Subject: Harvesting robot for our asparagus houses

Dear design office,

We grow green asparagus in plastic houses. Picking takes people bent over for most of the day, and we can no longer find enough of them. We would like a robot that drives down the aisle by itself, finds the spears that are ripe, cuts them one by one and lays them in a crate. We plan for 40 robots a year, to be used by us and by neighbouring growers.

The aisles are 500 mm wide, of soft and often wet soil, and slope by up to 5°. A white strip on the ground marks the way. The robot may be 1,400 mm long, and 1,000 mm high while it travels, as the ferns hang over the aisle. Empty, it should weigh no more than 75 kg, so that two people can push it up a ramp.

Spears are 8 to 16 mm thick, weigh up to 0.1 kg and stand on both sides, up to 700 mm from the middle of the aisle. The stub left in the ground must be shorter than 20 mm. The spear must not be bruised or dropped. One spear every 15 seconds is fast enough.

The robot must carry our own harvest crate, 438 × 314 × 155 mm, with 10 kg in it. A picker must be able to lift the crate out without tools.

It should drive at 0.2 m/s or more and work for 10 hours on one charge. It meets dripping leaves, damp air and mud, but we won't hose it down. People work in the same house, so a stop button within easy reach must take the power from all drives at once.

Kind regards,
The growers' group

## Design

**1. What the aisle and the spear ask for**

- Loaded mass is 75 kg (65 + 10), or 736 N. For jolts on the ramp I take 2 g.
- A spear 700 mm to the side, reached with the arm slewed 70°, lies 700 / sin 70° = 745 mm from the slew axis.
- The arm must fold within the aisle and under 1,000 mm.
- Forty robots a year pay for no moulds. Pieces are cut, folded, turned or printed.

**2. Rubber-padded chain tracks on the soft soil**

Four tyres with contact patches of about 40 × 50 mm would press with 92 kPa and leave ruts. Two tracks, 54 wide and on the ground over 432 mm, press with 736 / (2 × 54 × 432) = 16 kPa on average. A full crate shifts the load forward; the peak under the front wheels has to be worked out.

- The track is a bought ANSI 40 roller chain with 61 pads. Nylon guide blocks run in the wheels' grooves and take the side load of a skid turn.
- One side needs 155 N to turn on the spot (friction 0.6), 32 N for the slope and 37 N for rolling. On the sprocket's 52.6 mm radius, that is 11.8 N m. The gearmotor gives 19 N m.
- At 40 rpm, 26 teeth of 12.7 mm give 0.22 m/s.
- Spring-applied brakes hold the robot on the slope.
- Wheels are acetal on 6201 bearings. A jack screw tensions the rear idler.

**3. Crate low in front, battery at the back**

A crate on the lid would stand 359 mm up and cover the way to the battery. In front of the tracks it lies low, in a tray tilted 9°, and lifts out square to the tray.

- The crate and its carrier, 13.2 kg, hang 380 mm ahead of the front road wheels: 5.0 kg m. The 8 kg battery, 419 mm behind them, balances 3.4 of that, the tracks 1.4 and the power tray 0.9; wheels, idlers and hull add to it.
- At the carrier's screws the load is 13.2 × 9.81 × 0.267 = 34.6 N m, or 288 N on each of four M6, and 576 N at 2 g.

**4. A folding arm, not a cross slide**

A slide that serves 700 mm on both sides needs 1,400 mm of travel, and can't live in a 500 mm aisle. An arm with links of 435 and 395 mm folds upright to 906 mm and reaches about 990 mm. Slew, shoulder, elbow, wrist pitch, wrist yaw and hand roll keep the blades level at the soil and turn the spear into the crate.

For a spear at 745 mm the shoulder leans about 70° of its 80°.

**5. Springs carry the arm, so the servos stay small**

| Axis | Needs | Has, rated |
|---|---|---|
| Slew | 3.9 N m to reach 90°/s in 0.3 s, stretched, and 0.9 on the slope, plus seal and bearing drag | 5.1, 10 at peak |
| Shoulder | about 10.4 N m stretched, less the springs' 2 × 122 N × 33 mm = 8.0 | 5.1 |
| Elbow | about 3.6 N m with the forearm level, less springs | 1.84 |
| Wrist pitch | about 0.5 N m empty, 0.7 with a spear | 0.66 |
| Yaw, roll | about 0.1 N m | 0.66 |

Without springs, the stretched arm would ask twice the shoulder servo's rating. Elsewhere in its range the shoulder is left with an estimated 4.8 N m at most. The elbow springs help less as the arm stretches and leave about 2.5 N m, which the servo may hold only for seconds. Folded, the forearm rests on a rubber pad and the elbow servo rests too.

- A four-point bearing, 80 × 100 × 10, takes the arm's overturning moment. The slew servo hangs on its horn, held from turning by a 0.5 mm plate that gives along the axis.
- At shoulder, elbow and wrist pitch, a fork is screwed to the horn on one side and runs on a flanged bearing on the other. The elbow has a bearing on the horn's side as well, against the springs' pull.
- Links are 25 × 25 × 1.5 aluminium tube with folded 5052 ends.

**6. One stroke grips and cuts**

A second motor for the knife would add 82 g at 1 m, or 0.8 N m at the shoulder. Instead, one servo turns a crank of 7 mm, which shuts both jaws through a toggle and gear sectors.

- Rated torque gives 0.66 / 0.007 = 94 N at the crank. On levers of 27 and 41 mm, shared by two jaws, that is 31 N at each pad.
- The blades stand only 1.7 mm ahead of 16 mm silicone sponge pads, so the pads hold the spear before the edges pass each other.
- The blades open to about 37 mm at their middle, which leaves 10 mm of aiming error on each side of a 16 mm spear.
- The blades lie only 4 to 7 mm above the hand's lowest screw head, for a short stub.

**7. Seeing spears and strip**

Two printed towers, turned 45° outward, hold two depth cameras each. A line camera between two lamps looks down from a bridge under the crate.

**8. Stopping and parking**

Two stop buttons are wired in series, one on the rear panel and one in a sealed box ahead of the crate. One contact of each takes the track drivers' enable; the other drops the contactor and the servo relay. The track brakes close and the arm sinks on springs and motor drag. Brakes in the arm would add weight, so it has none. The rocker switch parks the arm first, and a timer cuts the power after 12 s.

The sinking blades could cut someone below, so shoulder and elbow must get spring-applied brakes; the elbow's weighs more than a shoulder with only 0.3 N m to spare can carry, so the shoulder springs must be stronger; by how much has to be worked out. The model that follows still lacks these brakes and springs, and the tracks' hand release, the larger battery, the drip covers, the higher stop buttons, the safety sensor, the watch on the joint angles and the roomier parked pose called for below; all of them must be in it before release.

**9. Keeping water out**

The hull is folded 2 mm steel between 3 mm side plates. Foam seals hood, deck and lid, a V-ring seals the slew hub, and three slotted plugs drain the floor. Eight magnets hold the lid, so the computer and the control board are reached without tools; the battery lies under their shelf, which is screwed down.

**Making**

- Body, carriers, brackets and crate carrier: mild steel, laser-cut, folded where needed, powder-coated.
- Hood, lid, nose cover: DC01 sheet of 1.2 and 1.5 mm, for tight folds.
- Arm ends, turret plate, crate tray: 5052 aluminium. The bores of welded forks are cut after welding, in line.
- Slew hub, slew housing and drive bearing housings: turned 6061. Axles and pins: turned 303 stainless.
- Gear levers: C45, laser-cut, teeth hardened.
- Towers and jaws: printed PA12.
- Bought: servos, gearmotors, track, bearings, battery, electronics, cameras, crate, blades.

**Cables**

Three leads to the arm roll in a loop under the deck and rise through a 16 mm duct in the slew hub. Those to elbow and wrist then run on inside the tubes. Open loops cross the wrist joints. Plugs pass duct and tube holes, so a lead can be changed.

**Assembly and service**

1. Weld and coat the hull; fit panel controls, power tray and bulkhead.
2. Fit gearmotors, shaft cartridges, battery and electronics shelf.
3. Fit rails, nose cover, and the deck with its slew unit.
4. Build the arm aside, set it on the shoulder, then hook on the springs.
5. Fit hood, towers and crate carrier.
6. Fit sprockets, wheels and idlers; join and tension the tracks.
7. Close the lid and lay in the crate.

Once its leads are unplugged and drawn out, four screws beside the cradle free the whole arm.

**Check against the brief**

- Aisle 500 mm: met; 395 over the cameras, with lead loops some 10 further out on each side.
- Length 1,400: met, 1,320 with the front stop button. Travelling height 1,000: met, 906.
- Mass 75 kg: met by estimate, 65, or 68 with the larger battery called for below, plus the arm's brakes and the other parts still lacking; to be weighed. Pushing it up a ramp: missed; without power the brakes hold the tracks, so it has to drive up. The brakes need a hand release that closes when let go; how hard the gears then are to push has to be tried.
- Reach on both sides: met at 700. Spears close to the robot are to be tested: with the hand level and pointing straight out, the wrist's 105° keeps the pads about 490 from the slew axis, so nearer ones need the hand yawed.
- Driving by itself along the strip, finding ripe spears and laying them in the crate: to be tested, once the software is written.
- Spears of 8 to 16 mm, 0.1 kg, neither bruised nor dropped: to be tested. Cutting a 16 mm spear asks an estimated 1.0 N m of the grip servo, above its rating, for a moment.
- Stub under 20 mm: to be tested; it leaves about 13 mm for soil and height errors.
- 15 s a spear: to be tested. The longest moves out and back take 6.2 s at 90°/s, and two jaw strokes about 1.5 s.
- Crate with 10 kg, lifted out without tools: no tools are needed, but a safe lift isn't shown. It must be gripped by its long sides; the parked jaws, with their blades, stand just behind and above the rear handle. Fingers put through that handle would come within 26 mm of the blades, so the tray's rear wall rises to 128 mm there and closes it from behind. Its top stays 7 mm below the jaws' lowest screw head. The crate must rise square to the tray for some 130 mm: lifted plumb, it meets the wall behind the front stop button after about 50. On its way it passes the parked jaws by only 1 to 9 mm, so the arm's parked pose must leave more room, which is to be tried with a full crate.
- 0.2 m/s: met without slip, 0.22; what wet soil takes off is to be measured.
- 10 hours: 768 Wh / 75 W = 10.2 h when new, to be tested. Missed as the battery ages: at 80% of its capacity it lasts 8.2 h. For 10 hours at 80% of its capacity the battery needs 750 / 0.8 = 938 Wh: 40 Ah instead of 30, and some 2.7 kg more. Straps, shelf and hatch leave it only the present 168 × 260 × 150 mm; a pack that dense must still be found. It leaves 7 W to feed the safety sensor and hold the arm's brakes open. At full current each commonly takes 10 W or more, so they must be held on a lowered one, still to be measured.
- 5° slope: met by the motors, 11.8 of 19 N m. The climb also needs a grip of 0.19 of the weight, to be tested on wet soil.
- Wet: missed at the arm, whose servos have no covers; the rest is to be tested. The servos need drip covers; what these weigh, and how warm the servos get under them, is still open.
- Stop button: cutting all drives at once is met. Easy reach is missed: one button sits on the rear panel, 330 mm above the ground, and one at the very front, 350 mm up, where ISO 13850 asks for 600 to 1,700. Both must be raised. With the rear one alone, someone in front would have to reach some 1,200 mm, past crate and arm. How far the arm still sinks with its brakes, and how gently, is to be tried on the first one.
- People in the same house: missed. Nothing stops the moving blades when someone comes within the arm's reach; a safety sensor must do so.

Weak spots still open: the elbow and wrist pitch exceed their ratings in some poses, so their effective torque over a 15 s cycle must be worked out, and stronger springs or servos fitted if it is too high; only the controller keeps the arm clear of the body, so a separate watch on the joint angles must be added that cuts the servos; and the servos' hole patterns must be checked against their makers' drawings before links are cut.

design.py (build123d, millimetres) builds the pieces and their assembly, and ends with product, the parts list, where each made piece names the folder of its shop programs. Its other words: bodies: what moves as one, the first standing still; joins: how the copies of a body hold; joints: a tree, each at 0 in the pose drawn; stops: copies that meet at the end of a range; loops: pins that close a linkage; couples: gears, screws, belts and cables; springs: their two ends; cables: drawn only; order: each copy with the way it comes from, and how far; show: about six seconds of the product at work; carries: the load of its use; yearly: how many are made in a year; spec: the ratings, loads, sizes and flows of such a product; drives: what moves each axis; tools: tool points with their payload. Part 1 of 4:

FILE: design.py
import math
from collections import namedtuple

from build123d import *

# Tracked asparagus harvester. x points to its right, y forward from the rear face, z up from the ground.

# Holes
CLEAR = {2: 2.4, 2.5: 2.9, 3: 3.4, 4: 4.5, 5: 5.5, 6: 6.6, 8: 9}
PITCH = {2: 0.4, 2.5: 0.45, 3: 0.5, 4: 0.7, 5: 0.8, 6: 1, 8: 1.25}
CLINCH = {3: (4.2, 6.3, 1.5), 4: (5.4, 7.9, 2), 5: (6.4, 8.7, 2), 6: (8.7, 11, 4)}  # hole, body, height
STANDOFF = {3: 4.2, 4: 7.1}
SEAT = 0.01  # the interference of a bearing in its metal seat
SLIP = 0.02  # the play of a hub on its shaft, and of a pilot or dowel in its hole
washer_t, wide_hole = 0.8, 5.5  # an M4 washer, and a hole in which an M4 screw has room to find its nut
SINK = {2.5: 5.6, 3: 6.9, 4: 9.2}  # countersinks for ISO 10642 heads
PLAY = 0.5  # between folded pieces that nest; at their screws a slotted shim, picked to suit, takes it up
large_shim, small_shim = (14, 6, 14, 6.6), (8, 3, 8, 3.4)  # width, length before and behind the screw, slot

# Body
half_w, side_t, hull_t = 120, 3, 2
inner_w = half_w - side_t
floor_z, bevel_y, tail_low, tail_top = 95, 8, 130, 317
panel_y, panel_z = 58, 347
hood_y0, hood_y1, hood_z, hood_t = 80, 427, 248, 1.5
lid_y, lid_z, lid_t, lid_edge, lid_play = 67, 359, 1.2, 10, 0.7
gasket_t, magnet_d, magnet_t = 3, 15, 2  # the magnets set the gap that the gasket is squeezed to
hood_top, hood_half = lid_z - lid_t - magnet_t, inner_w + PLAY + hood_t
seal_gap = 2  # foam of 3 is squeezed to this behind the hood and under the deck
upstand_y, hood_gasket_h = hood_y0 + PLAY - seal_gap - hull_t, 6  # the hull's top turns up under the lid, so that drips run back down the panel
deck_z, deck_y0, deck_y1, deck_t = 305, 422, 640, 3
side_top, side_step = deck_z - deck_t - seal_gap, deck_y1 - deck_t - PLAY  # the deck lies over the side plates and sheds water outside them
deck_lip, deck_wall_z = 17, 268  # its rear edge turns up inside the hood, and its front wall laps over the nose cover
rail_y, rail_w, rail_x = (428, 630), 21, 102  # an angle on each side plate carries it
nose_y, nose_z, nose_t = 782, 262, 1.5
side_y, side_nose_z = 788, 264
panel_angle = math.degrees(math.atan2(panel_z - tail_top, panel_y))
socket_x, lamp_x, rocker_x, stop_x = -73, -22, 5, 89
socket_d, lamp_d, rocker_cut, stop_d = 20, 8, (18, 34), 22
strip_t, strip_screws = 5, [(70, 333), (70, 251)]
hood_screws = [(86, 338), (86, 319), (86, 300)]
hood_feet = [(side * rail_x, hood_y1 + 9) for side in (-1, 1)]
deck_screws = [(side * rail_x, y) for side in (-1, 1) for y in (528, 620)]
hood_stud = (160, 278)  # on the left; it holds a cable clip
hood_grommet, nose_grommet, grommet_d = (387, 288), (0, 128), 18
hood_lane, nose_lane, camera_sleeve = 3, 4.5, 12
nose_drop = 5  # the front stop button's lead passes the nose grommet this far below the others
hatch_half, hatch_y0, hatch_y1 = 107, 112, 395  # battery and electronics shelf pass through it
breather_ys, breather_d = (24, 400, 760), 12  # they drain the floor at its level, whichever way the robot leans
magnet_spots = [(x, y) for x in (-90, -30, 30, 90) for y in (101, 406)]
bulkhead_y, bulkhead_screws = 494, [(509, 155), (509, 213)]
shelf_screws = [(507, 289), (507, 271), (440, 280)]
deck_screw = (615, 280)
nose_screw_x, nose_rear_z, nose_front_z = 102, nose_z + 14, nose_z - 9
nose_skirt = 12  # the nose cover laps over the side plates
lap_y, lap_h = (94, 421), 12  # a strip stands this far up behind the hood's seam
lid_stop_l, lid_stop_foot = 160, 8
antenna_at, antenna_stud = (65, 745), 12  # beside the parked hand

# Tracks
track_x = 154
chain_pitch, roller_d, chain_inner, chain_plate, chain_rise = 12.7, 7.92, 7.95, 12, 8
tab_span, tab_w, tab_t = 35.6, 9.5, 1.5  # the K1 attachments; their M3 bolts are sunk in pad and guide block
pad_count, pad_w, pad_h, pad_edge, pad_base, pad_tip = 61, 54, 24, 13, 22, 18
teeth, sprocket_t, sprocket_y, sprocket_z = 26, 6, 708, 189
wheel_d, wheel_w, wheel_rim, wheel_core, wheel_waist = 108, 52, 9.5, 70, 22
wheel_rebate, wheel_rebate_h = 38, 2.5  # clears the attachments, so that the rims run on the rubber
# The pads' bolts hold a nylon guide block on each attachment. The blocks take the side load on the groove's walls; round the idler they seat on its core as the rubber gives, and take the chain's pull
guide_base, guide_tip, guide_play, guide_seat = 16, 10, 0.5, 0.5
wheel_z, wheel_y, wheel_pitch, idler_z = pad_h + wheel_d / 2, 202, 144, 170
wheel_seat, wheel_land, cap_d, cap_t = 31.9, 26, 55, 3  # seats for 6201 bearings
cap_plug, cap_l, cap_room, cap_roof = 31.7, 6.5, 24, 1
pry_d, pry_h = 49, 1.5  # a groove under the cap's rim takes a screwdriver
o_ring, o_groove, o_groove_w, o_groove_at = (28, 2), 28.7, 2.7, 3.5  # squeezed by 20 %
bearing_in, bearing_out, wheel_bearing = -25, 5, (12, 32, 10)  # from the wheel's middle
axle_d, axle_collar, axle_pilot = 11.98, 17, 4.5
axle_flats, flat_play = 10.6, 0.25  # two flats keep each axle from turning
spacer_d, spacer_bore, spacer_body = 16, 12.2, 25.4  # the body centres the spacer in its wheel
carrier_t, carrier_screws = 5, [(-32, 123), (32, 123), (0, 105)]
carrier_ys = [wheel_y + wheel_pitch / 2, wheel_y + 2.5 * wheel_pitch]
idler_t, idler_half, idler_rear, idler_wall, idler_front = 3, 30, 71, 208, 252
idler_screws = [(y, v) for y in (222, 243) for v in (-13, 13)]
idler_slot = (100, 150)
tension_t, tension_half, tension_reach, axle_slot = 1.5, 15, 58, 12.3
tension_play = 0.3  # on each side of the idler, inside its yoke
thrust_t, jack_l, weld_nut_h = 4, 35, 5
cover_t, cover_x, cover_r, cover_rear, cover_tip = 4, 182, 60, 636, 97
post_w, post_h, post_bore, post_spacer = 15, 60, 8.5, 60
post_y = cover_rear + post_w / 2
cover_screws = [(post_y, sprocket_z + v) for v in (-15, 15)]

# Track drive
shaft_d, shaft_in, shaft_out = 20, 68, 165.5  # places along the shaft count from the robot's middle
# The housing is centred on the gearhead's spigot. At 850 N of chain pull its bearing carries 1.4 kN, of a static rating of 5
spigot_d, spigot_l = 46, 6
drive_bearing, drive_bearing_x, drive_seal = (20, 42, 12), 123.5, (24, 40, 7)
collar_d, collar_x = drive_seal[0], (drive_bearing_x + drive_bearing[2], 145)
clip_groove, clip_t = 19, 1.2  # DIN 471 circlip 20
key_w, key_sink, keys = 6, 3.5, [(92, 40), (155.5, 16)]  # DIN 6885 keys: middle and length
keyway_w = 5.98  # P9
housing_x, housing_flange, housing_boss, housing_land, housing_pcd = (half_w, 126, 144), 76, 50, 36, 62
hub_x, hub_flange, hub_pilot, hub_pcd = (145, 151, 166), 68, 36, 54
gearhead_front, gearhead_rear = [(39, -30), (39, 30)], [(-65, -38), (-65, 38)]

# Crate and carrier
tray_y, tray_z, tray_tilt = 806, 172, 9
tray_l, tray_half, tray_t, tray_lip, tray_tab = 450, 175, 2, 45, 68
stop_box_x, stop_box_n, stop_box_w, stop_box_d = -110, 95, 68, 53  # the front stop button's box, ahead of the tray
stop_gland, stop_box_screws = (15, 12, 12), [(-24, 0), (24, 0)]  # the gland's diameter, length and distance from the box's back
tray_rises = {-1: (-65, 65, 128), 1: (stop_box_x - stop_box_w / 2, stop_box_x + stop_box_w / 2, stop_box_n + stop_box_w / 2)}  # the rear wall closes the crate's handle toward the blades, the front one carries the stop box
tray_screws = [(50, -16), (400, -16)]
arm_t, arm_step, arm_in = 3, 990, half_w + PLAY
tray_seat = arm_in + arm_t + PLAY
bridge_z, bridge_y, bridge_t = 142, 960, 2
line_lamp_x, bridge_screw = 70, 16
crate_l, crate_w, crate_h, crate_wall, crate_rib, crate_r = 438, 314, 155, 2.5, 7, 36

# Sensor towers
tower_x, tower_y, tower_turn = 164, 452, 45
tower_w, tower_back, tower_front, tower_h, tower_foot = 72, -15, 11, 142, 9
camera_w, camera_d, camera_h, camera_x, camera_z = 29, 19, 101, 18, 88
camera_back, camera_screw = -4, (8, 8)  # the screw lies forward of the camera's back and above its middle
tower_screws = [(-14, -24), (14, -24)]
tower_pegs, peg_d = [(-26, -9.5), (26, -9.5)], 5  # they set the tower's aim
peg_slot = (peg_d + 1.2, peg_d + 0.2)  # the inner peg's seat in the shelf; it points at the outer peg's hole
tower_holes, tower_hole_d = (121, 129), 2.5  # heights, in the outer side
shelf_t, shelf_y0, shelf_y1, shelf_x = 3, 408, 516, 182

# Slew unit
slew_y = 535
slew_bearing = (80, 100, 10)
slew_top = deck_z - deck_t
slew_seat = slew_top - slew_bearing[2]
slew_housing_d, slew_land, slew_low, slew_pcd = 128, 94, 278, 116
slew_plate_angles, slew_plate_d, slew_plate_t, slew_gap = (10, 210, 290), 184, 2, 20  # the arm's cables roll in this gap, on the plate
slew_plate_z, slew_plate_hole = slew_low - slew_gap - slew_plate_t, 56
# The servo hangs on its horn. A thin plate takes its torque, and gives along the axis at about 80 N/mm, so that 0.5 of error in the stack is 40 N
flex_t, flex_arm = 0.5, 22
flex_z = slew_plate_z - washer_t - flex_t
slew_shoulder, slew_lip, slew_neck, slew_stem, slew_bore = 86, 104, 84, 36, 26
slew_floor, slew_spigot = 5, 4
v_ring_d, v_ring_h = 98, 9  # V-ring VA-85 as fitted; its lip runs on the deck
ring_t, ring_pcd, ring_thread, slew_thread = 3, 66, 9, 12
duct_r, duct_d = 30.5, 16  # the duct passes the leads' plugs
duct_leads = [(8, 3.4, 0), (5, -3.4, -2.8), (5, -3.4, 2.8)]  # diameter and place of the leads to wrist, elbow and shoulder
loop_r, loop_turn, loop_tie = 80, 120, 270  # the loop's outer run, and the angles of its bight and of its tie
turret_z, turret_t = 330, 6
turret_screws = [(x, y) for x in (-17, 17) for y in (-28.5, 28.5)]  # beside the cradle, so that the whole arm lifts off
turret_dowels, turret_dowel = [(-33, 0), (33, 0)], (4, 16)
dowel_slot = (5, 4.05)  # length and width, in turret plate and cradle
cradle_feet = [(x, y) for x in (-25, 25) for y in (-11, 11)]

# Servos: DYNAMIXEL PH42-020, XH540-V270 and XH430-V350. The links use only the horns' bosses and screws and the cases' fixing holes
# The two X series patterns are the maker's as recalled; that of the PH42 is assumed. Check all three against the maker's drawings before the links are cut
Horn = namedtuple("Horn", "d h boss pcd screws thread")
big_horn, mid_horn, small_horn = Horn(26, 3, 10, 18, 6, 3), Horn(26, 2.6, 10, 22, 8, 2.5), Horn(20.5, 2, 8, 16, 4, 2)  # every second hole of the small horn is used and drawn
boss_h, boss_play = 1.5, 0.1  # the boss centres a link, and the screws clock and drive it
big_w, big_l, big_face, big_side = 42, 84, 17, (30, 15)
mid_w, mid_l, mid_d, mid_nose = 33.5, 58.5, 44, 13.75
mid_holes = [(x, -41.5) for x in (-13.5, 13.5)]
small_w, small_l, small_d, small_nose = 28.5, 46.5, 34, 11.25
small_tail = small_l - small_nose
small_hole_x, small_hole_y, small_socket = 11, 32, (5.5, 19)
small_end_holes = [(x, z) for x in (-8, 8) for z in (-6, 6)]
big_top, mid_top, horn_face = big_l / 2 + big_horn.h, mid_d / 2 + mid_horn.h, small_d / 2 + small_horn.h  # the horns' faces, from the cases' middles
plug_w, plug_t, plug_in, plug_out = 10, 4, 3, 8
slew_horn_z = flex_z + big_horn.h

# Arm
shoulder_z, shoulder_lean, elbow_bend, wrist_bend = 362, 9, 181, 100
tube_w, tube_wall, tube_r, link_t, link_r = 25, 1.5, 1, 3, 4
yoke_top, yoke_half, yoke_nose, yoke_in, yoke_pin = 58, 20, 14, 48, (0, 33)
idler_gap, small_idler_gap, back_spacer = 3, 2.5, 2.5  # each idler pin stands on the bracket behind its servo, and its bearing floats along it
shoulder_x, cradle_end = yoke_in - big_top, yoke_in - idler_gap
gusset_top, gusset_y = 107, 8
upper_end, elbow_up, elbow_out, cheek_pin = 415, 435, 48, (0, 540)
cheek_tail, cheek_flange, cheek_lobe, cheek_screws = 345, 14, 22.5, [(0, 353), (0, 379)]
cheek_in = (mid_d + PLAY + back_spacer) / 2
elbow_x = cheek_in - PLAY - mid_d / 2
horn_bearing, hub_spigot = (30, 37, 4, 39, 1), 14  # an F6706 in the right cheek takes the spring's pull off the horn
nut_strip_w, nut_strip_t = 8, 3
joggle_z, joggle_angle = 390, 30  # the cheeks step out from the tube to the servo's faces
fork_in, fork_base, fork_half = cheek_in + link_t + idler_gap, 36, 16
fork_pin_r, fork_pin_angle = 18, 95
fold_pad_d, fold_pad_h, fold_pad_z = 16, 17, 91  # weight and springs hold the folded forearm against it, so that the servo rests
forearm_l, splint_l, splint_w = 395, 45, 20
sheet_t = 2
seat_base = small_tail + 6
drain_d, upper_hole, forearm_holes = 6, 76, (68, 300)
post_t, post_x, post_half, post_flange, post_top, post_pin = 3, 91, 26, 14, 552, 538
post_bolt, post_feet, post_low, post_hole = (50, 353), [(80, -12), (80, 12)], 343, 385
spring_d, SPRING_WIRES = 19, {"Shoulder spring": (2.5, 38), "Elbow spring": (2.3, 27.5)}  # wire and coils
pin_d, pin_journal, long_pin, short_pin = 10, 7, 21.5, 15.5  # lengths to the roller's middle
sheave_d, sheave_w, sheave_neck, sheave_groove = 11, 6, 10, 2.9  # each hook rides on a roller, which turns on its pin
hook_bore = sheave_d + 0.2  # a spring's end loop passes over the roller's flange
big_idler, small_idler = (8, 16, 5, 18, 1.1), (6, 10, 3, 11.2, 0.6)  # F688 and MF106: bore, outside, width, flange, its thickness
Pin = namedtuple("Pin", "bore d length head head_h")
big_pin, small_pin = Pin(CLEAR[4], big_idler[0] - SLIP, 7.5, 10.5, 1.5), Pin(3.1, small_idler[0] - SLIP, 5.5, 7.6, 2)  # they carry the idler bearings, the jaws and the toggle

# Wrist and hand
yaw_out, roll_down, grip_out = 72, 61.25, 110
wrist_base, wrist_half = yaw_out - small_tail, 12
seat_gap = back_spacer + PLAY
seat_left = small_d / 2 + seat_gap + sheet_t
wrist_left = seat_left + small_idler_gap
roll_clear = 30  # the hand's frame turns within this radius
gear_m, gear_z, gear_backlash = 2, 12, 0.3
jaw_x, jaw_y, jaw_post_d, jaw_post_thread = gear_m * gear_z / 2, 19, 8, 9  # the jaws' pivots
lever_t, link_thin, lever_hub, lever_reach, jaw_tang, tongue_x, tongue_l = 4, 2, 6.5, 40, 14, 16.5, 14
thrust_washer, end_play = (6.1, 10, 0.5), 0.25  # levers and toggle have this play on each side, for the scatter of raw plate
frame_out = small_d / 2 + sheet_t
frame_low = frame_out + PLAY
lever_z, link_z = frame_out + thrust_washer[2] + end_play, -frame_low - PLAY
jaw_l, jaw_h, jaw_in, jaw_out, jaw_window, jaw_open = 46, 44, 10, 24, 35, 27
lever_screws, link_screws = [(16, -10), (20, 10)], [(14.5, -10), (19.5, -3.5)]
# The servo's crank pushes the right lever's tail through a toggle, which is nearly straight when the jaws are shut
crank_r, crank_d, toggle_l, toggle_w, toggle_t, tail_l, tail_angle = 7, 22, 27, 12, 5, 27, -70
# The crank runs in an F6704 of its own, in a bridge over the jaws' pivots. The horn turns it through an Oldham disc, which passes no side load
crank_bearing, crank_ring, oldham_d, oldham_t, oldham_float = (20, 27, 4, 28.5, 0.8), 33, 24, 2, 0.3
crank_z, crank_bridge_z, toggle_z = horn_face + oldham_t + oldham_float, frame_out + small_pin.length, lever_z + lever_t + small_pin.length
crank_seat = crank_bridge_z + link_t + crank_bearing[4] - crank_bearing[2]
tail_spacer_d = 8
grip_pad_l, grip_pad_h, grip_pad_t, grip_pad_sink, grip_pad_at = 30, 36, 16, 6.2, 20
# A blade under each jaw stands 1.7 ahead of its pad, so that both pads press a spear of 8 to 16 before the edges pass each other
blade_t, blade_l, blade_gap, blade_lead, blade_bevel, blade_screws = 0.6, 30, 1, 1.5, 2.5, [(20, 14), (20, 26)]

# Inside the body
power_z, power_t, power_half, power_y0, power_y1 = 105, 3, 108, 32, 568
power_top = power_z + power_t
power_screws = [(x, y) for x in (-99, 99) for y in (160, 365, 485)]
battery_w, battery_l, battery_h = 168, 260, 150
battery_y = 215
battery_stops = [(x, battery_y + end * (battery_l / 2 + 5.25)) for x in (-60, 60) for end in (-1, 1)]
strap_t, strap_w, strap_foot, strap_ys = 2, 24, 99, (122, 305)
strap_half, strap_h = battery_w / 2 + 1, battery_h + 2
mount_x, mount_h, mount_thread = 60, 15, 4
rack_z, rack_t = power_top + strap_h + strap_t + washer_t + mount_h, 2
board_w, board_l, board_t, board_at, board_lift = 80, 130, 1.6, (60, 235), 8
board_holes = [(x, y) for x in (-35, 35) for y in (-60, 60)]
PLUGS = {"supply": (-21, 28), "coil": (-10, 28), "lamps": (3, 28), "servo supply": (12, 53), "wrist bus": (34, 32), "elbow bus": (34, 16), "shoulder bus": (34, 0), "slew bus": (34, -16),
         "driver bus": (33, -43), "stop": (22, -58), "panel lamp": (10, -58), "front stop": (-2, -58), "usb": (-16, -64)}  # on the board
usb_ports = [(x, z) for z in (20, 33) for x in (-27, -9, 9, 27)]  # in the computer's front face
usb_shell, usb_body = (12, 4.5, 9), (16, 8, 28)  # USB type A
ear_t, ear_out = 2, 6
UNITS = {  # width, length, height, places
    "Fuse block": (76, 32, 28, [(-48, 384)]),
    "Charge diode": (40, 28, 20, [(-48, 52)]),
    "Contactor": (44, 38, 42, [(45, 384)]),
    "Computer converter": (74, 62, 30, [(-55, 443)]),
    "Servo converter": (74, 62, 30, [(55, 443)]),
    "Track driver": (80, 66, 26, [(-55, 528), (55, 528)]),
    "Computer": (90, 150, 48, [(-45, 208)]),
    "Modem": (56, 34, 20, [(60, 147)]),
}
ON_RACK = ("Computer", "Modem")

X, Y, Z = Vector(1, 0, 0), Vector(0, 1, 0), Vector(0, 0, 1)
SIDES = {"left": -1, "right": 1}
UP = (Align.CENTER, Align.CENTER, Align.MIN)
DOWN = (Align.CENTER, Align.CENTER, Align.MAX)
CUT = Mode.SUBTRACT


def polar(r, angle):
    return r * math.cos(math.radians(angle)), r * math.sin(math.radians(angle))


def bolt_circle(d, count=4, start=45):
    return [polar(d / 2, start + 360 * k / count) for k in range(count)]


def horn_circle(horn, turn=0):
    """A horn's screws, with its index mark toward that angle."""
    return bolt_circle(horn.pcd, horn.screws, turn + 180 / horn.screws)


def at_x(x):
    return Plane.YZ.offset(x)


def at_y(y):
    """Sketched in x and z; it extrudes toward -y."""
    return Plane.XZ.offset(-y)


def at_z(z):
    return Plane.XY.offset(z)


def facing(point, z, x=None):
    return Plane(origin=point, z_dir=z, x_dir=x).location


def outward(side, x, y, z):
    """A place at one side of the robot, with z pointing out and x forward."""
    return facing((side * x, y, z), X * side, Y)


class Outline(BaseSketchObject):
    """A polygon; a third number rounds that corner."""

    def __init__(self, *corners, mode=Mode.ADD):
        face = Face(Wire.make_polygon([c[:2] for c in corners]))
        for u, v, r in (c for c in corners if len(c) > 2):
            face = face.fillet_2d(r, [face.vertices().sort_by_distance((u, v, 0))[0]])
        super().__init__(face, mode=mode)


def panel(u0, u1, v0, v1, r=0, mode=Mode.ADD):
    Outline(*[(u, v, r) if r else (u, v) for u, v in ((u0, v0), (u1, v0), (u1, v1), (u0, v1))], mode=mode)


def holes(d, spots, mode=CUT):
    with Locations(*spots):
        Circle(d / 2, mode=mode)


def horn_holes(horn, turn=0, mode=CUT, pilot=None):
    holes(pilot or horn.boss + boss_play, [(0, 0)], mode)
    holes(CLEAR[horn.thread], horn_circle(horn, turn), mode)


def folded(points, t, r):
    """The section of a folded strip, whose metal lies to the left of the line through the points."""
    line = [Vector(p) for p in points]
    lefts = [Z.cross(b - a).normalized() for a, b in zip(line, line[1:])]
    near, far = [points[0]], [tuple(line[0] + lefts[0] * t)[:2]]
    for p, a, b in zip(line[1:], lefts, lefts[1:]):
        q, turns_left = p + (a + b) * t / (1 + a.dot(b)), a.cross(b).Z > 0
        near.append((p.X, p.Y, r + t if turns_left else r))
        far.append((q.X, q.Y, r if turns_left else r + t))
    Outline(*near, points[-1], tuple(line[-1] + lefts[-1] * t)[:2], *far[::-1])


def bend(start, end, a, b, t, r=None):
    """A square bend along the outer corner from start to end, between flats that leave it toward a and b."""
    r = r or t
    with BuildSketch(Plane(origin=Vector(start) + (a + b) * (r + t), x_dir=-a, z_dir=a.cross(b))) as section:
        Circle(r + t)
        Circle(r, mode=CUT)
        Rectangle(r + t, r + t, align=Align.MIN, mode=Mode.INTERSECT)
    run = Vector(end) - Vector(start)
    extrude(section.sketch, amount=run.length, dir=run.normalized())


def turned(*profile):
    """Revolves a profile of diameters and heights about z."""
    with BuildSketch(Plane.XZ) as section:
        Outline(*[(d / 2, *rest) for d, *rest in profile])
    revolve(section.sketch, Axis.Z)


def drill(d, depth, mouths, way):
    """Holes from each mouth, along way."""
    with Locations(*[facing(m, way) for m in mouths]):
        Cylinder(d / 2, depth, align=UP, mode=CUT)


def countersink(d, depth, mouths, out):
    with Locations(*[facing(m, out) for m in mouths]):
        CounterSinkHole(CLEAR[d] / 2, SINK[d] / 2, depth, counter_sink_angle=90)


def tap(threads):
    for d, depth, mouths, way in threads:
        drill(d, depth, mouths, way)


def listed(threads):
    return [{"male": False, "d": d, "pitch": PITCH[d], "from": list(m), "to": list(Vector(m) + way * depth)} for d, depth, mouths, way in threads for m in mouths]


def level(spots, z):
    return [(x, y, z) for x, y in spots]


def mirrored(part):
    with BuildPart() as other:
        add(part)
        mirror(about=Plane.YZ, mode=Mode.REPLACE)
    return other.part


# The chain's pin line: round the sprocket, the idler and the outer road wheels
sprocket_r, wrap_r = teeth * chain_pitch / math.tau, wheel_d / 2 - chain_rise
pitch_circle = chain_pitch / math.sin(math.pi / teeth)


def chain_wraps(y):
    """Each wheel's centre, radius, and the angles at which the chain meets and leaves it, with the idler at y."""
    wheels = [(Vector(sprocket_y, sprocket_z), sprocket_r), (Vector(y, idler_z), wrap_r), (Vector(wheel_y, wheel_z), wrap_r), (Vector(wheel_y + 3 * wheel_pitch, wheel_z), wrap_r)]
    leaves = [math.atan2((b - a).Y, (b - a).X) - math.acos((ra - rb) / (b - a).length) for (a, ra), (b, rb) in zip(wheels, wheels[1:] + wheels[:1])]
    meets = [(angle + math.pi) % math.tau - math.pi for angle in leaves[-1:] + leaves[:-1]]
    return [(c, r, a, a + (b - a) % math.tau) for (c, r), a, b in zip(wheels, meets, leaves)]


def chain_line(y, offset=0):
    arcs = [[c + Vector(math.cos(t), math.sin(t)) * (r + offset) for t in (a, (a + b) / 2, b)] for c, r, a, b in chain_wraps(y)]
    return [e for arc, after in zip(arcs, arcs[1:] + arcs[:1]) for e in (Edge.make_three_point_arc(*arc), Edge.make_line(arc[2], after[0]))]


def taut_idler(y=135):
    for _ in range(6):
        y += (sum(e.length for e in chain_line(y)) - 2 * pad_count * chain_pitch) / 1.6
    return round(y, 2)


idler_y = taut_idler()


def chain_place(s):
    """The place s along the chain from the sprocket's foremost gap: x along the chain, y inward."""
    edges = chain_line(idler_y)
    s = (s - chain_wraps(idler_y)[0][2] * sprocket_r) % sum(e.length for e in edges)
    for edge in edges:
        if s <= edge.length:
            return Plane(origin=edge @ (s / edge.length), x_dir=edge % (s / edge.length), z_dir=Z).location
        s -= edge.length


PANEL = Pos(0, panel_y / 2, (tail_top + panel_z) / 2) * Rot(panel_angle, 0, 0)
TRAY = Pos(0, tray_y, tray_z) * Rot(tray_tilt, 0, 0)
STOP_BOX = TRAY * Pos(stop_box_x, tray_l + stop_box_d, stop_box_n) * Rot(-90, 0, 0)  # at the box's front face, z forward and y down
TOWER = {side: Pos(side * tower_x, tower_y, deck_z) * Rot(0, 0, -side * tower_turn) for side in (-1, 1)}
TURRET = Pos(0, slew_y, 0)
UPPER = Pos(0, slew_y, shoulder_z) * Rot(-shoulder_lean, 0, 0)  # z along the link, y to its underside
FORE = UPPER * Pos(0, elbow_out, elbow_up) * Rot(-elbow_bend, 0, 0)
WRIST = FORE * Pos(0, 0, forearm_l) * Rot(wrist_bend, 0, 0)
HAND = WRIST * Rot(90, 0, 0)  # y forward, z up
GRIP = HAND * Pos(0, grip_out, -roll_down)


def spot(frame, *point):
    return (frame * Pos(*point)).position


def heading(frame, way):
    return spot(frame, *way) - frame.position


def on_tray(v, n):
    return tuple(spot(TRAY, 0, v, n))[1:]


def at_sprocket(spots):
    return [(sprocket_y + u, sprocket_z + v) for u, v in spots]


def unit_screws(name):
    w, _, _, where = UNITS[name]
    return [(x + side * (w / 2 + ear_out), y) for x, y in where for side in (-1, 1)]


# Body


def make_side_plate():
    with BuildPart() as plate:
        with BuildSketch(at_x(0)):
            Outline((bevel_y, floor_z, 4), (side_y, floor_z, 4), (side_y, side_nose_z, 6), (side_step, side_nose_z, 2), (side_step, side_top, 3), (hood_y1 - hood_t, side_top), (hood_y1 - hood_t, hood_z),
                    (hood_y0, hood_z), (hood_y0, panel_z), (panel_y, panel_z, 4), (0, tail_top, 4), (0, tail_low, 4))
            holes(spigot_d + 0.3, [(sprocket_y, sprocket_z)])
            holes(CLEAR[5], strip_screws + bulkhead_screws + shelf_screws + [deck_screw] + at_sprocket(bolt_circle(housing_pcd)))
            holes(CLEAR[6], at_sprocket(gearhead_front + gearhead_rear))
            holes(CLINCH[6][0], [(y + u, z) for y in carrier_ys for u, z in carrier_screws])
            holes(CLINCH[5][0], [(y, idler_z + v) for y, v in idler_screws])
            holes(4, cover_screws)
        extrude(amount=side_t)
    return plate.part


def make_hull():
    with BuildPart() as hull:
        with BuildSketch(at_x(0)):
            folded([(upstand_y, hood_top), (upstand_y, panel_z), (panel_y, panel_z), (0, tail_top), (0, tail_low), (bevel_y, floor_z), (nose_y, floor_z), (nose_y, nose_z)], hull_t, hull_t)
        extrude(amount=inner_w, both=True)
        with BuildSketch(Plane(PANEL)):
            for x, d in ((socket_x, socket_d + 0.3), (lamp_x, lamp_d + 0.2), (stop_x, stop_d + 0.3)):
                with Locations((x, 0)):
                    Circle(d / 2)
            with Locations((rocker_x, 0)):
                Rectangle(*rocker_cut)
        extrude(amount=-hull_t, mode=CUT)
        drill(STANDOFF[4], hull_t, level(power_screws, floor_z), Z)
        drill(grommet_d, hull_t, [(nose_grommet[0], nose_y, nose_grommet[1])], -Y)
        drill(breather_d, hull_t, [(0, y, floor_z) for y in breather_ys], Z)
        drill(CLINCH[4][0], hull_t, [(side * nose_screw_x, nose_y, nose_front_z) for side in (-1, 1)], -Y)
    return hull.part


def make_bulkhead():
    low, high = bulkhead_screws[0][1] - 10, bulkhead_screws[1][1] + 10
    front, half = bulkhead_screws[0][0] + 9, inner_w - PLAY
    with BuildPart() as bulkhead:
        with BuildSketch(at_z(low)):
            folded([(-half, front), (-half, bulkhead_y), (half, bulkhead_y), (half, front)], hull_t, hull_t)
        extrude(amount=high - low)
        drill(CLINCH[5][0], 2 * inner_w, [(-inner_w, y, z) for y, z in bulkhead_screws], X)
        with BuildSketch(at_y(bulkhead_y + hull_t)):
            panel(-95, 95, low + 15, high - 15, 12)
        extrude(amount=hull_t, mode=CUT)
    return bulkhead.part


def make_deck():
    t, lip = deck_t, inner_w - PLAY
    with BuildPart() as deck:
        with BuildSketch(at_z(slew_top)):
            panel(-half_w, half_w, deck_y0 + 2 * t, deck_y1 - 2 * t)
            holes(slew_shoulder + 2, [(0, slew_y)])
            holes(CLEAR[4], [(x, slew_y + y) for x, y in bolt_circle(slew_pcd, 6, 0)])
            holes(wide_hole, hood_feet + deck_screws)
        extrude(amount=t)
        bend((-lip, deck_y0, slew_top), (lip, deck_y0, slew_top), Y, Z, t)
        with BuildSketch(at_y(deck_y0)):
            panel(-lip, lip, slew_top + 2 * t, slew_top + deck_lip)
        extrude(amount=-t)
        bend((-half_w, deck_y1, deck_z), (half_w, deck_y1, deck_z), -Y, -Z, t)
        with BuildSketch(at_y(deck_y1)):
            Outline((-half_w, deck_z - 2 * t), (-half_w, deck_wall_z, 2), (half_w, deck_wall_z, 2), (half_w, deck_z - 2 * t))
            holes(wide_hole, [(side * nose_screw_x, nose_rear_z) for side in (-1, 1)])
        extrude(amount=t)
    return deck.part


def make_right_rail():
    t, (a, b), low = hull_t, rail_y, shelf_screws[1][1] - 9
    with BuildPart() as rail:
        with BuildSketch(at_x(inner_w)):
            Outline((a, slew_top - 2 * t), (a, low, 3), (b, low, 3), (b, slew_top - 2 * t))
            holes(CLINCH[5][0], shelf_screws + [deck_screw])
        extrude(amount=-t)
        bend((inner_w, a, slew_top), (inner_w, b, slew_top), -X, -Z, t)
        with BuildSketch(at_z(slew_top)):
            Outline((inner_w - 2 * t, a), (inner_w - 2 * t, b), (inner_w - rail_w, b, 3), (inner_w - rail_w, a, 3))
            holes(CLINCH[4][0], [p for p in hood_feet + deck_screws if p[0] > 0])
        extrude(amount=-t)
    return rail.part


def make_left_rail():
    return mirrored(make_right_rail())


def make_deck_gasket():
    with BuildPart() as gasket:
        with BuildSketch():
            panel(-side_t / 2, side_t / 2, hood_y1 - hood_t, side_step - 3)
        extrude(amount=gasket_t)
    return gasket.part


def make_nose_cover():
    t, back, top = nose_t, 2 * nose_t, side_nose_z + nose_t
    rear = deck_y1 - deck_t - t
    half, out, y0, y1 = inner_w - PLAY, half_w + back, rear + back + 1, nose_y - t - 1
    with BuildPart() as cover:
        with BuildSketch(at_x(0)):
            folded([(rear, nose_rear_z + 7), (rear, side_nose_z), (nose_y, side_nose_z), (nose_y, nose_front_z - 7)], t, t)
        extrude(amount=half, both=True)
        with BuildSketch(at_z(side_nose_z)):
            panel(-half_w, half_w, y0, y1)
        extrude(amount=t)
        for side in (-1, 1):
            bend((side * out, y0, top), (side * out, y1, top), X * -side, -Z, t)
            with BuildSketch(at_x(side * out)):
                Outline((y0, top - back), (y0, top - nose_skirt, 3), (y1, top - nose_skirt, 3), (y1, top - back))
            extrude(amount=-side * t)
        for d, y, z in ((CLINCH[4][0], rear, nose_rear_z), (CLEAR[4], nose_y, nose_front_z)):
            drill(d, t, [(side * nose_screw_x, y, z) for side in (-1, 1)], Y)
        drill(antenna_stud + 0.3, t, [(*antenna_at, top)], -Z)
    return cover.part


def make_lap_strip():
    with BuildPart() as strip:
        with BuildSketch(at_x(0)):
            panel(*lap_y, hood_z - lap_h, hood_z + lap_h, 2)
        extrude(amount=hull_t / 2, both=True)
    return strip.part


def make_hood():
    half, back = hood_half, 2 * hood_t
    edge, turn, rear, front = half - back, hood_top - back, hood_y0 + PLAY, hood_y1 - hood_t - PLAY
    y0, y1 = rear + back, hood_y1 - back
    with BuildPart() as hood:
        with BuildSketch(at_z(hood_top)):
            panel(-edge, edge, y0, y1)
            panel(-hatch_half, hatch_half, hatch_y0, hatch_y1, 6, CUT)
        extrude(amount=-hood_t)
        for side in (-1, 1):
            bend((side * half, y0 + 1, hood_top), (side * half, y1 - 1, hood_top), X * -side, -Z, hood_t)
            with BuildSketch(at_x(side * half)):
                Outline((y0 + 1, turn), (y0 + 1, turn - 2), (rear, turn - 2), (rear, hood_z), (front, hood_z), (front, turn - 2), (y1 - 1, turn - 2), (y1 - 1, turn))
                holes(CLEAR[3], hood_screws)
                holes(grommet_d, [hood_grommet])
                if side < 0:
                    holes(4, [hood_stud])
            extrude(amount=-side * hood_t)
        bend((1 - edge, rear, hood_top), (edge - 1, rear, hood_top), Y, -Z, hood_t)
        with BuildSketch(at_y(rear)):
            panel(1 - edge, edge - 1, panel_z - 3, turn)
        extrude(amount=-hood_t)
        bend((1 - edge, hood_y1, hood_top), (edge - 1, hood_y1, hood_top), -Y, -Z, hood_t)
        with BuildSketch(at_y(hood_y1)):
            Outline((1 - edge, turn), (1 - edge, turn - 2), (-half, turn - 2), (-half, deck_z + back), (half, deck_z + back), (half, turn - 2), (edge - 1, turn - 2), (edge - 1, turn))
        extrude(amount=hood_t)
        bend((-half, hood_y1 - hood_t, deck_z), (half, hood_y1 - hood_t, deck_z), Y, Z, hood_t)
        with BuildSketch(at_z(deck_z)):
            Outline((-half, hood_y1 + hood_t), (half, hood_y1 + hood_t), (half, hood_y1 + 15, 3), (-half, hood_y1 + 15, 3))
            holes(CLEAR[4], hood_feet)
        extrude(amount=hood_t)
    return hood.part


def make_hood_gasket():
    with BuildPart() as gasket:
        with BuildSketch():
            Rectangle(2 * inner_w, hood_gasket_h)
        extrude(amount=gasket_t)
    return gasket.part


def make_joint_strip():
    with BuildPart() as strip:
        with BuildSketch(at_x(0)):
            panel(strip_screws[0][0] - 8, hood_screws[0][0] + 7, hood_z - 6, panel_z - 4, 3)
            holes(5, strip_screws)
            holes(3, hood_screws)
        extrude(amount=strip_t)
    return strip.part


def make_lid():
    back, front, half = 2 * lid_t, hood_y1 + lid_t + lid_play, hood_half + lid_t + lid_play
    edge, y0, y1, turn, low = half - back, lid_y + back, front - back, lid_z - back, lid_z - lid_edge
    with BuildPart() as lid:
        with BuildSketch(at_z(lid_z)):
            panel(-edge, edge, y0, y1)
        extrude(amount=-lid_t)
        for side, y in ((-1, lid_y), (1, front)):
            bend((side * half, y0 + 0.6, lid_z), (side * half, y1 - 0.6, lid_z), X * -side, -Z, lid_t)
            with BuildSketch(at_x(side * half)):
                a, b = lid_y + lid_t + 0.2, front - lid_t - 0.2
                Outline((y0 + 0.6, turn), (a, turn - 1), (a, low), (b, low), (b, turn - 1), (y1 - 0.6, turn))
            extrude(amount=-side * lid_t)
            bend((0.6 - edge, y, lid_z), (edge - 0.6, y, lid_z), Y * -side, -Z, lid_t)
            with BuildSketch(at_y(y)):
                Outline((0.6 - edge, turn), (-half, turn - 1), (-half, low), (half, low), (half, turn - 1), (edge - 0.6, turn))
            extrude(amount=side * lid_t)
    return lid.part


def make_lid_stop():
    """An angle under the lid, just behind the hull's upstand."""
    back, top = upstand_y - lid_play - lid_t, lid_z - lid_t
    with BuildPart() as stop:
        with BuildSketch(at_x(0)):
            folded([(back + lid_stop_foot, top), (back, top), (back, lid_z - lid_edge)], lid_t, lid_t)
        extrude(amount=lid_stop_l / 2, both=True)
    return stop.part


def make_lid_gasket():
    with BuildPart() as gasket:
        with BuildSketch():
            panel(-115, 115, hood_y0 + 4, hood_y1 - 4, 8)
            panel(-110, 110, hood_y0 + 9, hood_y1 - 9, 3, CUT)
        extrude(amount=gasket_t)
    return gasket.part


# Track units: z points outward and x forward, unless a piece is drawn in the robot's own y and z


def make_wheel_carrier():
    with BuildSketch() as eye:
        Circle(6.1)
        Rectangle(axle_collar, axle_flats + flat_play, mode=Mode.INTERSECT)
    with BuildPart() as carrier:
        with BuildSketch(at_x(0)):
            Outline((-95, 131, 5), (-95, 62, 15), (100, 62, 10), (wheel_pitch - 1, floor_z, 5), (wheel_pitch - 1, 131, 3))
            with Locations(*[(side * wheel_pitch / 2, wheel_z) for side in (-1, 1)]):
                add(eye.sketch, mode=CUT)
            holes(CLEAR[6], carrier_screws)
        extrude(amount=carrier_t / 2, both=True)
    return carrier.part


def wheel_groove(side=0, seat=0):
    """Diameters and half widths of the groove from its core to the top of its wall, or of what keeps that play from wall and core."""
    wall = wheel_w / 2 - wheel_rim - side
    return [(wheel_core + 2 * seat, wheel_waist / 2 - side), (wheel_core + 12 + 2 * seat, wall), (wheel_d - 2 * wheel_rebate_h, wall)]


def wheel_outside():
    half, rebate = wheel_w / 2, wheel_rebate / 2
    flank = [*wheel_groove(), (wheel_d - 2 * wheel_rebate_h, rebate), (wheel_d - 1, rebate), (wheel_d, rebate + 0.5), (wheel_d, half - 1), (wheel_d - 2, half)]
    return [(d, -z) for d, z in flank[::-1]] + flank


def make_wheel():
    half, land = wheel_w / 2, bearing_in + wheel_bearing[2]
    with BuildPart() as wheel:
        turned(*wheel_outside(), (cap_d + 2 * cap_t, half), (cap_d, half - cap_t), (wheel_seat + 1, half - cap_t), (wheel_seat, half - cap_t - 0.5), (wheel_seat, bearing_out),
               (wheel_land, bearing_out), (wheel_land, land), (wheel_seat, land), (wheel_seat, 0.5 - half), (wheel_seat + 1, -half))
    return wheel.part


def make_wheel_cap():
    a, b = o_groove_w / 2 - o_groove_at, -o_groove_w / 2 - o_groove_at
    with BuildPart() as cap:
        turned((0, cap_t), (cap_d - 1, cap_t), (cap_d, cap_t - 0.5), (cap_d, pry_h), (pry_d, pry_h), (pry_d, 0), (cap_plug, 0), (cap_plug, a), (o_groove, a), (o_groove, b), (cap_plug, b),
               (cap_plug, 0.5 - cap_l), (cap_plug - 1, -cap_l), (cap_room, -cap_l), (cap_room, cap_roof), (0, cap_roof))
    return cap.part


axle_foot = half_w + carrier_t - track_x
axle_end = bearing_out + wheel_bearing[2] - 0.2
axle_thread, axle_core = 17, 6.8


def cut_flats():
    with Locations(*[(0, side * (axle_flats / 2 + 1), axle_foot) for side in (-1, 1)]):
        Box(axle_d, 2, axle_pilot, align=DOWN, mode=CUT)


def make_stub_axle():
    tail = axle_foot - axle_pilot
    with BuildPart() as axle:
        turned((0, tail), (axle_d - 1, tail), (axle_d, tail + 0.5), (axle_d, axle_foot), (axle_collar, axle_foot), (axle_collar, bearing_in), (axle_d, bearing_in), (axle_d, axle_end - 0.5), (axle_d - 1, axle_end), (0, axle_end))
        drill(axle_core, axle_end - tail, [(0, 0, axle_end)], -Z)
        drill(8, axle_thread, [(0, 0, axle_end)], -Z)
        drill(8, axle_thread, [(0, 0, tail)], Z)
        cut_flats()
    return axle.part


tension_in = -axle_foot - PLAY - tension_t
spacer_lengths = {"Bearing spacer": bearing_out - bearing_in - wheel_bearing[2], "Idler sleeve": tension_in - tension_play - bearing_out - wheel_bearing[2]}


def make_bearing_spacer():
    length = spacer_lengths["Bearing spacer"]
    end = [(spacer_bore, 0.6), (spacer_bore + 1.2, 0), (spacer_d, 0), (spacer_d, 1.5), (spacer_body - 1, 1.5), (spacer_body, 2)]
    with BuildPart() as spacer:
        turned(*end, *[(d, length - z) for d, z in end[::-1]])
    return spacer.part


def make_idler_sleeve():
    length = spacer_lengths["Idler sleeve"]
    with BuildPart() as sleeve:
        turned((spacer_bore, 0), (spacer_d - 0.6, 0), (spacer_d, 0.3), (spacer_d, length - 0.3), (spacer_d - 0.6, length), (spacer_bore, length))
    return sleeve.part


def make_idler_axle():
    tail, end = axle_foot - axle_pilot, -axle_foot
    with BuildPart() as axle:
        turned((0, tail), (axle_d - 1, tail), (axle_d, tail + 0.5), (axle_d, end - 0.5), (axle_d - 1, end), (0, end))
        drill(6, axle_thread, [(0, 0, end)], -Z)
        cut_flats()
    return axle.part


def idler_slot_cut(width):
    with Locations((sum(idler_slot) / 2, 0)):
        SlotCenterToCenter(idler_slot[1] - idler_slot[0], width, mode=CUT)


def make_idler_plate():
    with BuildPart() as plate:
        with BuildSketch():
            panel(idler_rear + 10, idler_front + 2, -idler_half - 2, idler_half + 2, 5)
            idler_slot_cut(axle_flats + flat_play)
            holes(CLEAR[5], idler_screws)
        extrude(amount=carrier_t)
    return plate.part


def make_idler_bracket():
    t, back = idler_t, 2 * idler_t
    web, edge = -2 * axle_foot, idler_half - back
    with BuildPart() as bracket:
        with BuildSketch():
            Outline((idler_wall + t, -edge), (idler_front, -edge, 4), (idler_front, edge, 4), (idler_wall + t, edge))
            holes(CLEAR[5], idler_screws)
        extrude(amount=t)
        bend((idler_wall - t, -edge, 0), (idler_wall - t, edge, 0), X, Z, t)
        with BuildSketch(at_x(idler_wall - t)):
            panel(-edge, edge, back, web - t)
            holes(CLEAR[6], [(0, -axle_foot)])
        extrude(amount=t)
        bend((idler_wall, -edge, web + t), (idler_wall, edge, web + t), -X, -Z, t)
        with BuildSketch(at_z(web)):
            panel(idler_rear, idler_wall - back, -edge, edge)
            idler_slot_cut(CLEAR[6])
        extrude(amount=t)
        for side in (-1, 1):
            front = idler_wall - back - 3
            bend((idler_rear, side * idler_half, web), (front, side * idler_half, web), Y * -side, Z, t)
            with BuildSketch(at_y(side * idler_half)):
                Outline((idler_rear, web + back), (front, web + back), (front, web + 16, 5), (idler_rear, web + 16, 3))
            extrude(amount=side * t)
    return bracket.part


def make_idler_gusset():
    t, top, toe = idler_t, -2 * axle_foot - 2 * idler_t, idler_front - 5
    with BuildPart() as gusset:
        with BuildSketch(at_y(0)):
            Outline((idler_wall + 4, t), (toe, t), (toe, t + 4), (idler_wall + 4, top), (idler_wall, top), (idler_wall, t + 4))
        extrude(amount=t / 2, both=True)
    return gusset.part

def make_thrust_plate():
    with BuildPart() as plate:
        with BuildSketch(at_x(0)):
            RectangleRounded(2 * tension_half - 4, 2 * (tension_in - tension_t), 2)
        extrude(amount=thrust_t)
    return plate.part


def make_tension_yoke():
    out = tension_in + tension_t
    with BuildPart() as yoke:
        with BuildSketch(at_y(0)):
            folded([(-tension_half, -out), (tension_reach, -out), (tension_reach, out), (-tension_half, out)], tension_t, tension_t)
        extrude(amount=tension_half, both=True)
        drill(axle_slot, 2 * out, [(0, 0, out)], -Z)
    return yoke.part


def make_track():
    """Roller chain with a crowned rubber pad and two guide blocks bolted to every outer link; z lies across it."""
    outer = chain_inner / 2 + 3
    groove = [((wheel_d - d) / 2, z) for d, z in wheel_groove(guide_play, guide_seat)[:2]]
    (high, _), (_, wall) = groove
    with BuildPart() as guide:
        with BuildSketch(at_x(0)):
            Outline(*[(y - chain_rise, z) for y, z in ((tab_t, outer), (high, outer), *groove, (tab_t, wall))])
        extrude(amount=guide_base / 2, both=True)
        with BuildSketch():
            Outline((-guide_base / 2, -chain_rise), (guide_base / 2, -chain_rise), (guide_tip / 2, high - chain_rise), (-guide_tip / 2, high - chain_rise))
        extrude(amount=wall, mode=Mode.INTERSECT)
        mirror(about=Plane.XY)
    with BuildPart() as pad:
        with BuildSketch(at_x(0)):
            with BuildLine():
                Polyline((-chain_rise - pad_edge, -pad_w / 2), (-chain_rise, -pad_w / 2), (-chain_rise, pad_w / 2), (-chain_rise - pad_edge, pad_w / 2))
                ThreePointArc((-chain_rise - pad_edge, pad_w / 2), (-chain_rise - pad_h, 0), (-chain_rise - pad_edge, -pad_w / 2))
            make_face()
        extrude(amount=pad_base / 2, both=True)
        with BuildSketch():
            Outline((-pad_base / 2, -chain_rise), (pad_base / 2, -chain_rise), (pad_tip / 2, -chain_rise - pad_h - 1), (-pad_tip / 2, -chain_rise - pad_h - 1))
        extrude(amount=pad_w, both=True, mode=Mode.INTERSECT)
        link = outer - tab_t
        for side in (-1, 1):
            with BuildSketch(at_x(0)):
                Outline(*[(y - chain_rise, side * z) for y, z in ((0, link), (0, tab_span / 2), (tab_t, tab_span / 2), (tab_t, outer), (5, outer), (5, link))])
            extrude(amount=tab_w / 2, both=True)
        add(guide.part)
    with BuildPart() as track:
        with BuildSketch() as band:
            add(Face(Wire(chain_line(idler_y, chain_plate / 2))))
            add(Face(Wire(chain_line(idler_y, -chain_plate / 2))), mode=CUT)
        for side in (-1, 1):
            extrude(Pos(0, 0, side * chain_inner / 2) * band.sketch, amount=3, dir=Z * side)
        with Locations(*[chain_place(k * chain_pitch) for k in range(2 * pad_count)]):
            Cylinder(roller_d / 2, chain_inner + 2)
        with Locations(*[chain_place((2 * k + 0.5) * chain_pitch) for k in range(pad_count)]):
            add(pad.part)
    return track.part


def make_sprocket():
    seat, tip = roller_d / 2 + 0.18, sprocket_r + 3
    with BuildPart() as sprocket:
        with BuildSketch():
            Circle(tip)
            with PolarLocations(pitch_circle / 2, teeth):
                Circle(seat, mode=CUT)
                u, v = polar(seat, 112)
                Outline((u, v), (u, -v), (u + 7, -v - 7 * math.tan(math.radians(22))), (u + 7, v + 7 * math.tan(math.radians(22))), mode=CUT)
            holes(hub_pilot + 0.2, [(0, 0)])
            holes(CLEAR[6], bolt_circle(hub_pcd))
        extrude(amount=sprocket_t)
    return sprocket.part


def make_sprocket_hub():
    a, b, c = hub_x
    with BuildPart() as hub:
        turned((shaft_d + 1, a), (hub_flange - 1, a), (hub_flange, a + 0.5), (hub_flange, b), (hub_pilot, b), (hub_pilot, c - 0.5), (hub_pilot - 1, c), (shaft_d, c), (shaft_d, a + 0.5))
        drill(6, b - a, level(bolt_circle(hub_pcd), b), -Z)
        with BuildSketch(at_z(a)):
            panel(0, hub_key_r, -key_w / 2, key_w / 2)
        extrude(amount=c - a, mode=CUT)
    return hub.part


hub_key_r = 12.8  # DIN 6885
shaft_thread = 20


def make_drive_shaft():
    clip, slip, seat = drive_bearing_x, shaft_d - SLIP, shaft_d + SEAT
    with BuildPart() as shaft:
        turned((0, shaft_in), (slip - 2, shaft_in), (slip, shaft_in + 1), (slip, clip - clip_t - 0.1), (clip_groove, clip - clip_t - 0.1), (clip_groove, clip), (seat, clip), (seat, collar_x[0]),
               (collar_d, collar_x[0]), (collar_d, collar_x[1] - 0.5), (collar_d - 1, collar_x[1]), (slip, collar_x[1]), (slip, shaft_out - 0.5), (slip - 1, shaft_out), (0, shaft_out))
        drill(8, shaft_thread, [(0, 0, shaft_out)], -Z)
        with BuildSketch(at_x(shaft_d / 2 - key_sink)):
            for middle, length in keys:
                with Locations((0, middle)):
                    SlotOverall(length, keyway_w, rotation=90)
        extrude(amount=key_sink, mode=CUT)
    return shaft.part


def make_bearing_housing():
    (a, b, c), pilot, seat, gland = housing_x, spigot_d + SLIP, drive_bearing[1] - SEAT, drive_seal[1]
    land = (collar_x[0], c - drive_seal[2])
    with BuildPart() as housing:
        turned((pilot + 1, a), (housing_flange - 1, a), (housing_flange, a + 0.5), (housing_flange, b), (housing_boss, b), (housing_boss, c - 0.5), (housing_boss - 1, c), (gland + 1, c), (gland, c - 0.5),
               (gland, land[1]), (housing_land, land[1]), (housing_land, land[0]), (seat, land[0]), (seat, drive_bearing_x + 0.5), (seat + 1, drive_bearing_x), (pilot, drive_bearing_x), (pilot, a + 0.5))
        drill(CLEAR[5], b - a, level(bolt_circle(housing_pcd), b), -Z)
    return housing.part


def make_right_cover():
    with BuildPart() as cover:
        with BuildSketch(at_x(0)):
            with BuildLine():
                top, nose, chin = at_sprocket([polar(cover_r, a) for a in (115, 0, -35)])
                ThreePointArc(top, nose, chin)
                Polyline(chin, (sprocket_y + 5, cover_tip), (sprocket_y - 9, cover_tip), (cover_rear, sprocket_z - post_h / 2 - 2), (cover_rear, sprocket_z + post_h / 2 + 2), top)
            make_face()
        extrude(amount=cover_t)
        countersink(4, cover_t, [(cover_t, y, z) for y, z in cover_screws], X)
    return cover.part


def make_left_cover():
    return mirrored(make_right_cover())


post_slots = [(-22, 5), (0, 12), (22, 5)]  # middle and width of the profile's grooves


def cover_post_section():
    a, b, deep = post_w / 2, post_h / 2, 3
    face = [(a, -b)] + [p for v, w in post_slots for p in ((a, v - w / 2), (a - deep, v - w / 2), (a - deep, v + w / 2), (a, v + w / 2))] + [(a, b)]
    return face + [(-u, -v) for u, v in face]


def make_cover_post():
    with BuildPart() as post:
        with BuildSketch():
            Outline(*cover_post_section())
            holes(post_bore, [(0, z - sprocket_z) for _, z in cover_screws])
        extrude(amount=cover_x - half_w)
    return post.part


# Crate and carrier


def make_carrier_arm():
    root, top = sprocket_y + 30, sprocket_z + 40
    with BuildPart() as arm:
        with BuildSketch(at_x(0)):
            Outline((root, top, 4), (side_y, top, 6), (side_y + 8, tray_z - 2, 6), on_tray(4, 0), on_tray(tray_l - 4, 0), (*on_tray(tray_l - 4, -30), 5), (arm_step, 156, 3), (arm_step, 130, 3), (root, 134, 4))
            holes(housing_flange + 2, [(sprocket_y, sprocket_z)])
            holes(CLEAR[6], at_sprocket(gearhead_front))
            holes(CLINCH[5][0], [on_tray(*p) for p in tray_screws])
        extrude(amount=arm_t)
    return arm.part


def bridge_screws():
    return [(x + side * bridge_screw, bridge_y) for x in (-line_lamp_x, 0, line_lamp_x) for side in (-1, 1)]


def make_camera_bridge():
    with BuildPart() as bridge:
        with BuildSketch(at_x(0)):
            folded([(bridge_y - 22, bridge_z), (bridge_y + 22, bridge_z), (bridge_y + 22, bridge_z + 45)], bridge_t, bridge_t)
        extrude(amount=arm_in, both=True)
        drill(CLEAR[3], bridge_t, level(bridge_screws(), bridge_z), Z)
    return bridge.part


def make_crate_tray():
    t, back = tray_t, 2 * tray_t
    edge, seat, tab = tray_half - back, tray_seat, 14
    with BuildPart() as tray:
        with BuildSketch():
            panel(-edge, edge, back, tray_l - back)
            panel(-seat - back, seat + back, 26, tray_l - 26, 4, CUT)
        extrude(amount=t)
        for side, y in ((-1, 0), (1, tray_l)):
            bend((1 - edge, y, 0), (edge - 1, y, 0), Y * -side, Z, t)
            with BuildSketch(at_y(y)):
                Outline((1 - edge, back), (edge - 1, back), (tray_half, back + 2), (tray_half, tray_lip, 5), (-tray_half, tray_lip, 5), (-tray_half, back + 2))
                a, b, top = tray_rises[side]
                Outline((a, back + 2), (b, back + 2), (b, top, 6), (a, top, 6))
            extrude(amount=side * t)
            for end, way in ((0, 1), (tray_l, -1)):
                a, b, corner = end + way * (back + 1), end + way * tray_tab, end + way * (t + 0.5)
                bend((side * tray_half, a, 0), (side * tray_half, b, 0), X * -side, Z, t)
                with BuildSketch(at_x(side * tray_half)):
                    Outline((a, back), (b, back), (b, tray_lip, 7), (corner, tray_lip, 5), (corner, back + 2))
                extrude(amount=-side * t)
            for v, n in tray_screws:
                bend((side * seat, v - tab, t), (side * seat, v + tab, t), X * side, -Z, t)
                with BuildSketch(at_x(side * seat)):
                    Outline((v - tab, -t), (v + tab, -t), (v + tab, n - 9, 7), (v - tab, n - 9, 7))
                    holes(CLEAR[5] + 0.5, [(v, n)])
                extrude(amount=side * t)
        drill(CLEAR[4], t, [(stop_box_x + x, tray_l, stop_box_n - y) for x, y in stop_box_screws], -Y)
    return tray.part


def make_crate():
    long, wide, r = crate_l - 2 * crate_rib, crate_w - 2 * crate_rib, crate_r - crate_rib
    band, slot, low_rows, high_rows = 129, (4.5, 11), (23, 40, 57), (83, 100, 117)
    with BuildPart() as crate:
        with BuildSketch():
            RectangleRounded(wide, long, r)
        extrude(amount=crate_h)
        for z, t in ((8, crate_wall), (band, crate_wall), (crate_h - 4, 4)):
            with BuildSketch(at_z(z)):
                RectangleRounded(crate_w, crate_l, crate_r)
            extrude(amount=t)
        with Locations(*[(0, y, 8) for y in (-180, -81, 81, 180)]):
            Box(crate_w, crate_wall, crate_h - 8, align=UP)
        with Locations(*[(x, 0, 8) for x in (-119, 119)]):
            Box(crate_wall, crate_l, crate_h - 8, align=UP)
        with Locations(*[(x, 0, 80) for x in (-57, 57)]):
            Box(crate_wall, crate_l, crate_h - 80, align=UP)
        with Locations(*[(0, y, 70) for y in (-130.5, 130.5)]):
            Box(crate_w, 99, crate_wall)
        with Locations(*[Pos(x * (wide / 2 - r), y * (long / 2 - r), band) * Rot(0, 0, 45 * x * y) for x in (-1, 1) for y in (-1, 1)]):
            Box(2 * crate_r - 1, crate_wall, crate_h - band, align=UP)
        with BuildSketch(at_z(crate_wall + 1)):
            RectangleRounded(wide - 2 * crate_wall, long - 2 * crate_wall, r - crate_wall)
        extrude(amount=crate_h, mode=CUT)
        sides = [(y + 9 * (k - 4.5), z) for y in (-130.5, 130.5) for k in range(10) for z in low_rows + high_rows] + [(9 * k, z) for k in range(-8, 9) for z in low_rows]
        ends = [(x + 9.6 * (k - 2.5), z) for x in (-88, 88) for k in range(6) for z in low_rows + high_rows] + [(10 * (k - 4.5), z) for k in range(10) for z in low_rows[:2]]
        with Locations(*[(0, y, 105) for y in (-long / 2, long / 2)]):
            Box(106, 10, 35, mode=CUT)
        with Locations(*[Pos(side * wide / 2, y, z) * Rot(0, 0, 90) for side in (-1, 1) for y, z in sides], *[(x, side * long / 2, z) for side in (-1, 1) for x, z in ends],
                       *[Pos(28 * i, 28 * (k - 6.5), 0) * Rot(90, 0, 0) for i in range(-4, 5) for k in range(14)]):
            Box(slot[0], 10, slot[1], mode=CUT)
    return crate.part


# Sensor towers


def make_right_shelf():
    root, turn = half_w + 2 * shelf_t, deck_z - 2 * shelf_t
    front, low = shelf_y1 - 18, shelf_screws[1][1] - 8
    with BuildPart() as shelf:
        with BuildSketch(at_x(half_w)):
            Outline((shelf_y0, turn), (shelf_y0, low, 3), (shelf_y1, low, 3), (shelf_y1, turn, 3))
            holes(CLEAR[5], shelf_screws)
        extrude(amount=shelf_t)
        bend((half_w, shelf_y0, deck_z), (half_w, front, deck_z), X, -Z, shelf_t)
        with BuildSketch(at_z(deck_z)):
            Outline((root, shelf_y0), (shelf_x, shelf_y0, 6), (shelf_x, 446, 6), (root + 16, front, 6), (root, front))
            holes(CLINCH[4][0], [tuple(spot(TOWER[1], *p, 0))[:2] for p in tower_screws])
            inner, outer = [tuple(spot(TOWER[1], *p, 0))[:2] for p in tower_pegs]
            holes(peg_slot[1], [outer])
            with Locations(inner):
                SlotOverall(*peg_slot, rotation=-tower_turn, mode=CUT)
        extrude(amount=-shelf_t)
    return shelf.part


def make_left_shelf():
    return mirrored(make_right_shelf())


window_w, window_d, window_z, window_h, tower_bar, link_size = 11, 9, 52, 48, 114, (10.6, camera_back - tower_back, 15)
link_latch = 3  # from the plug's front
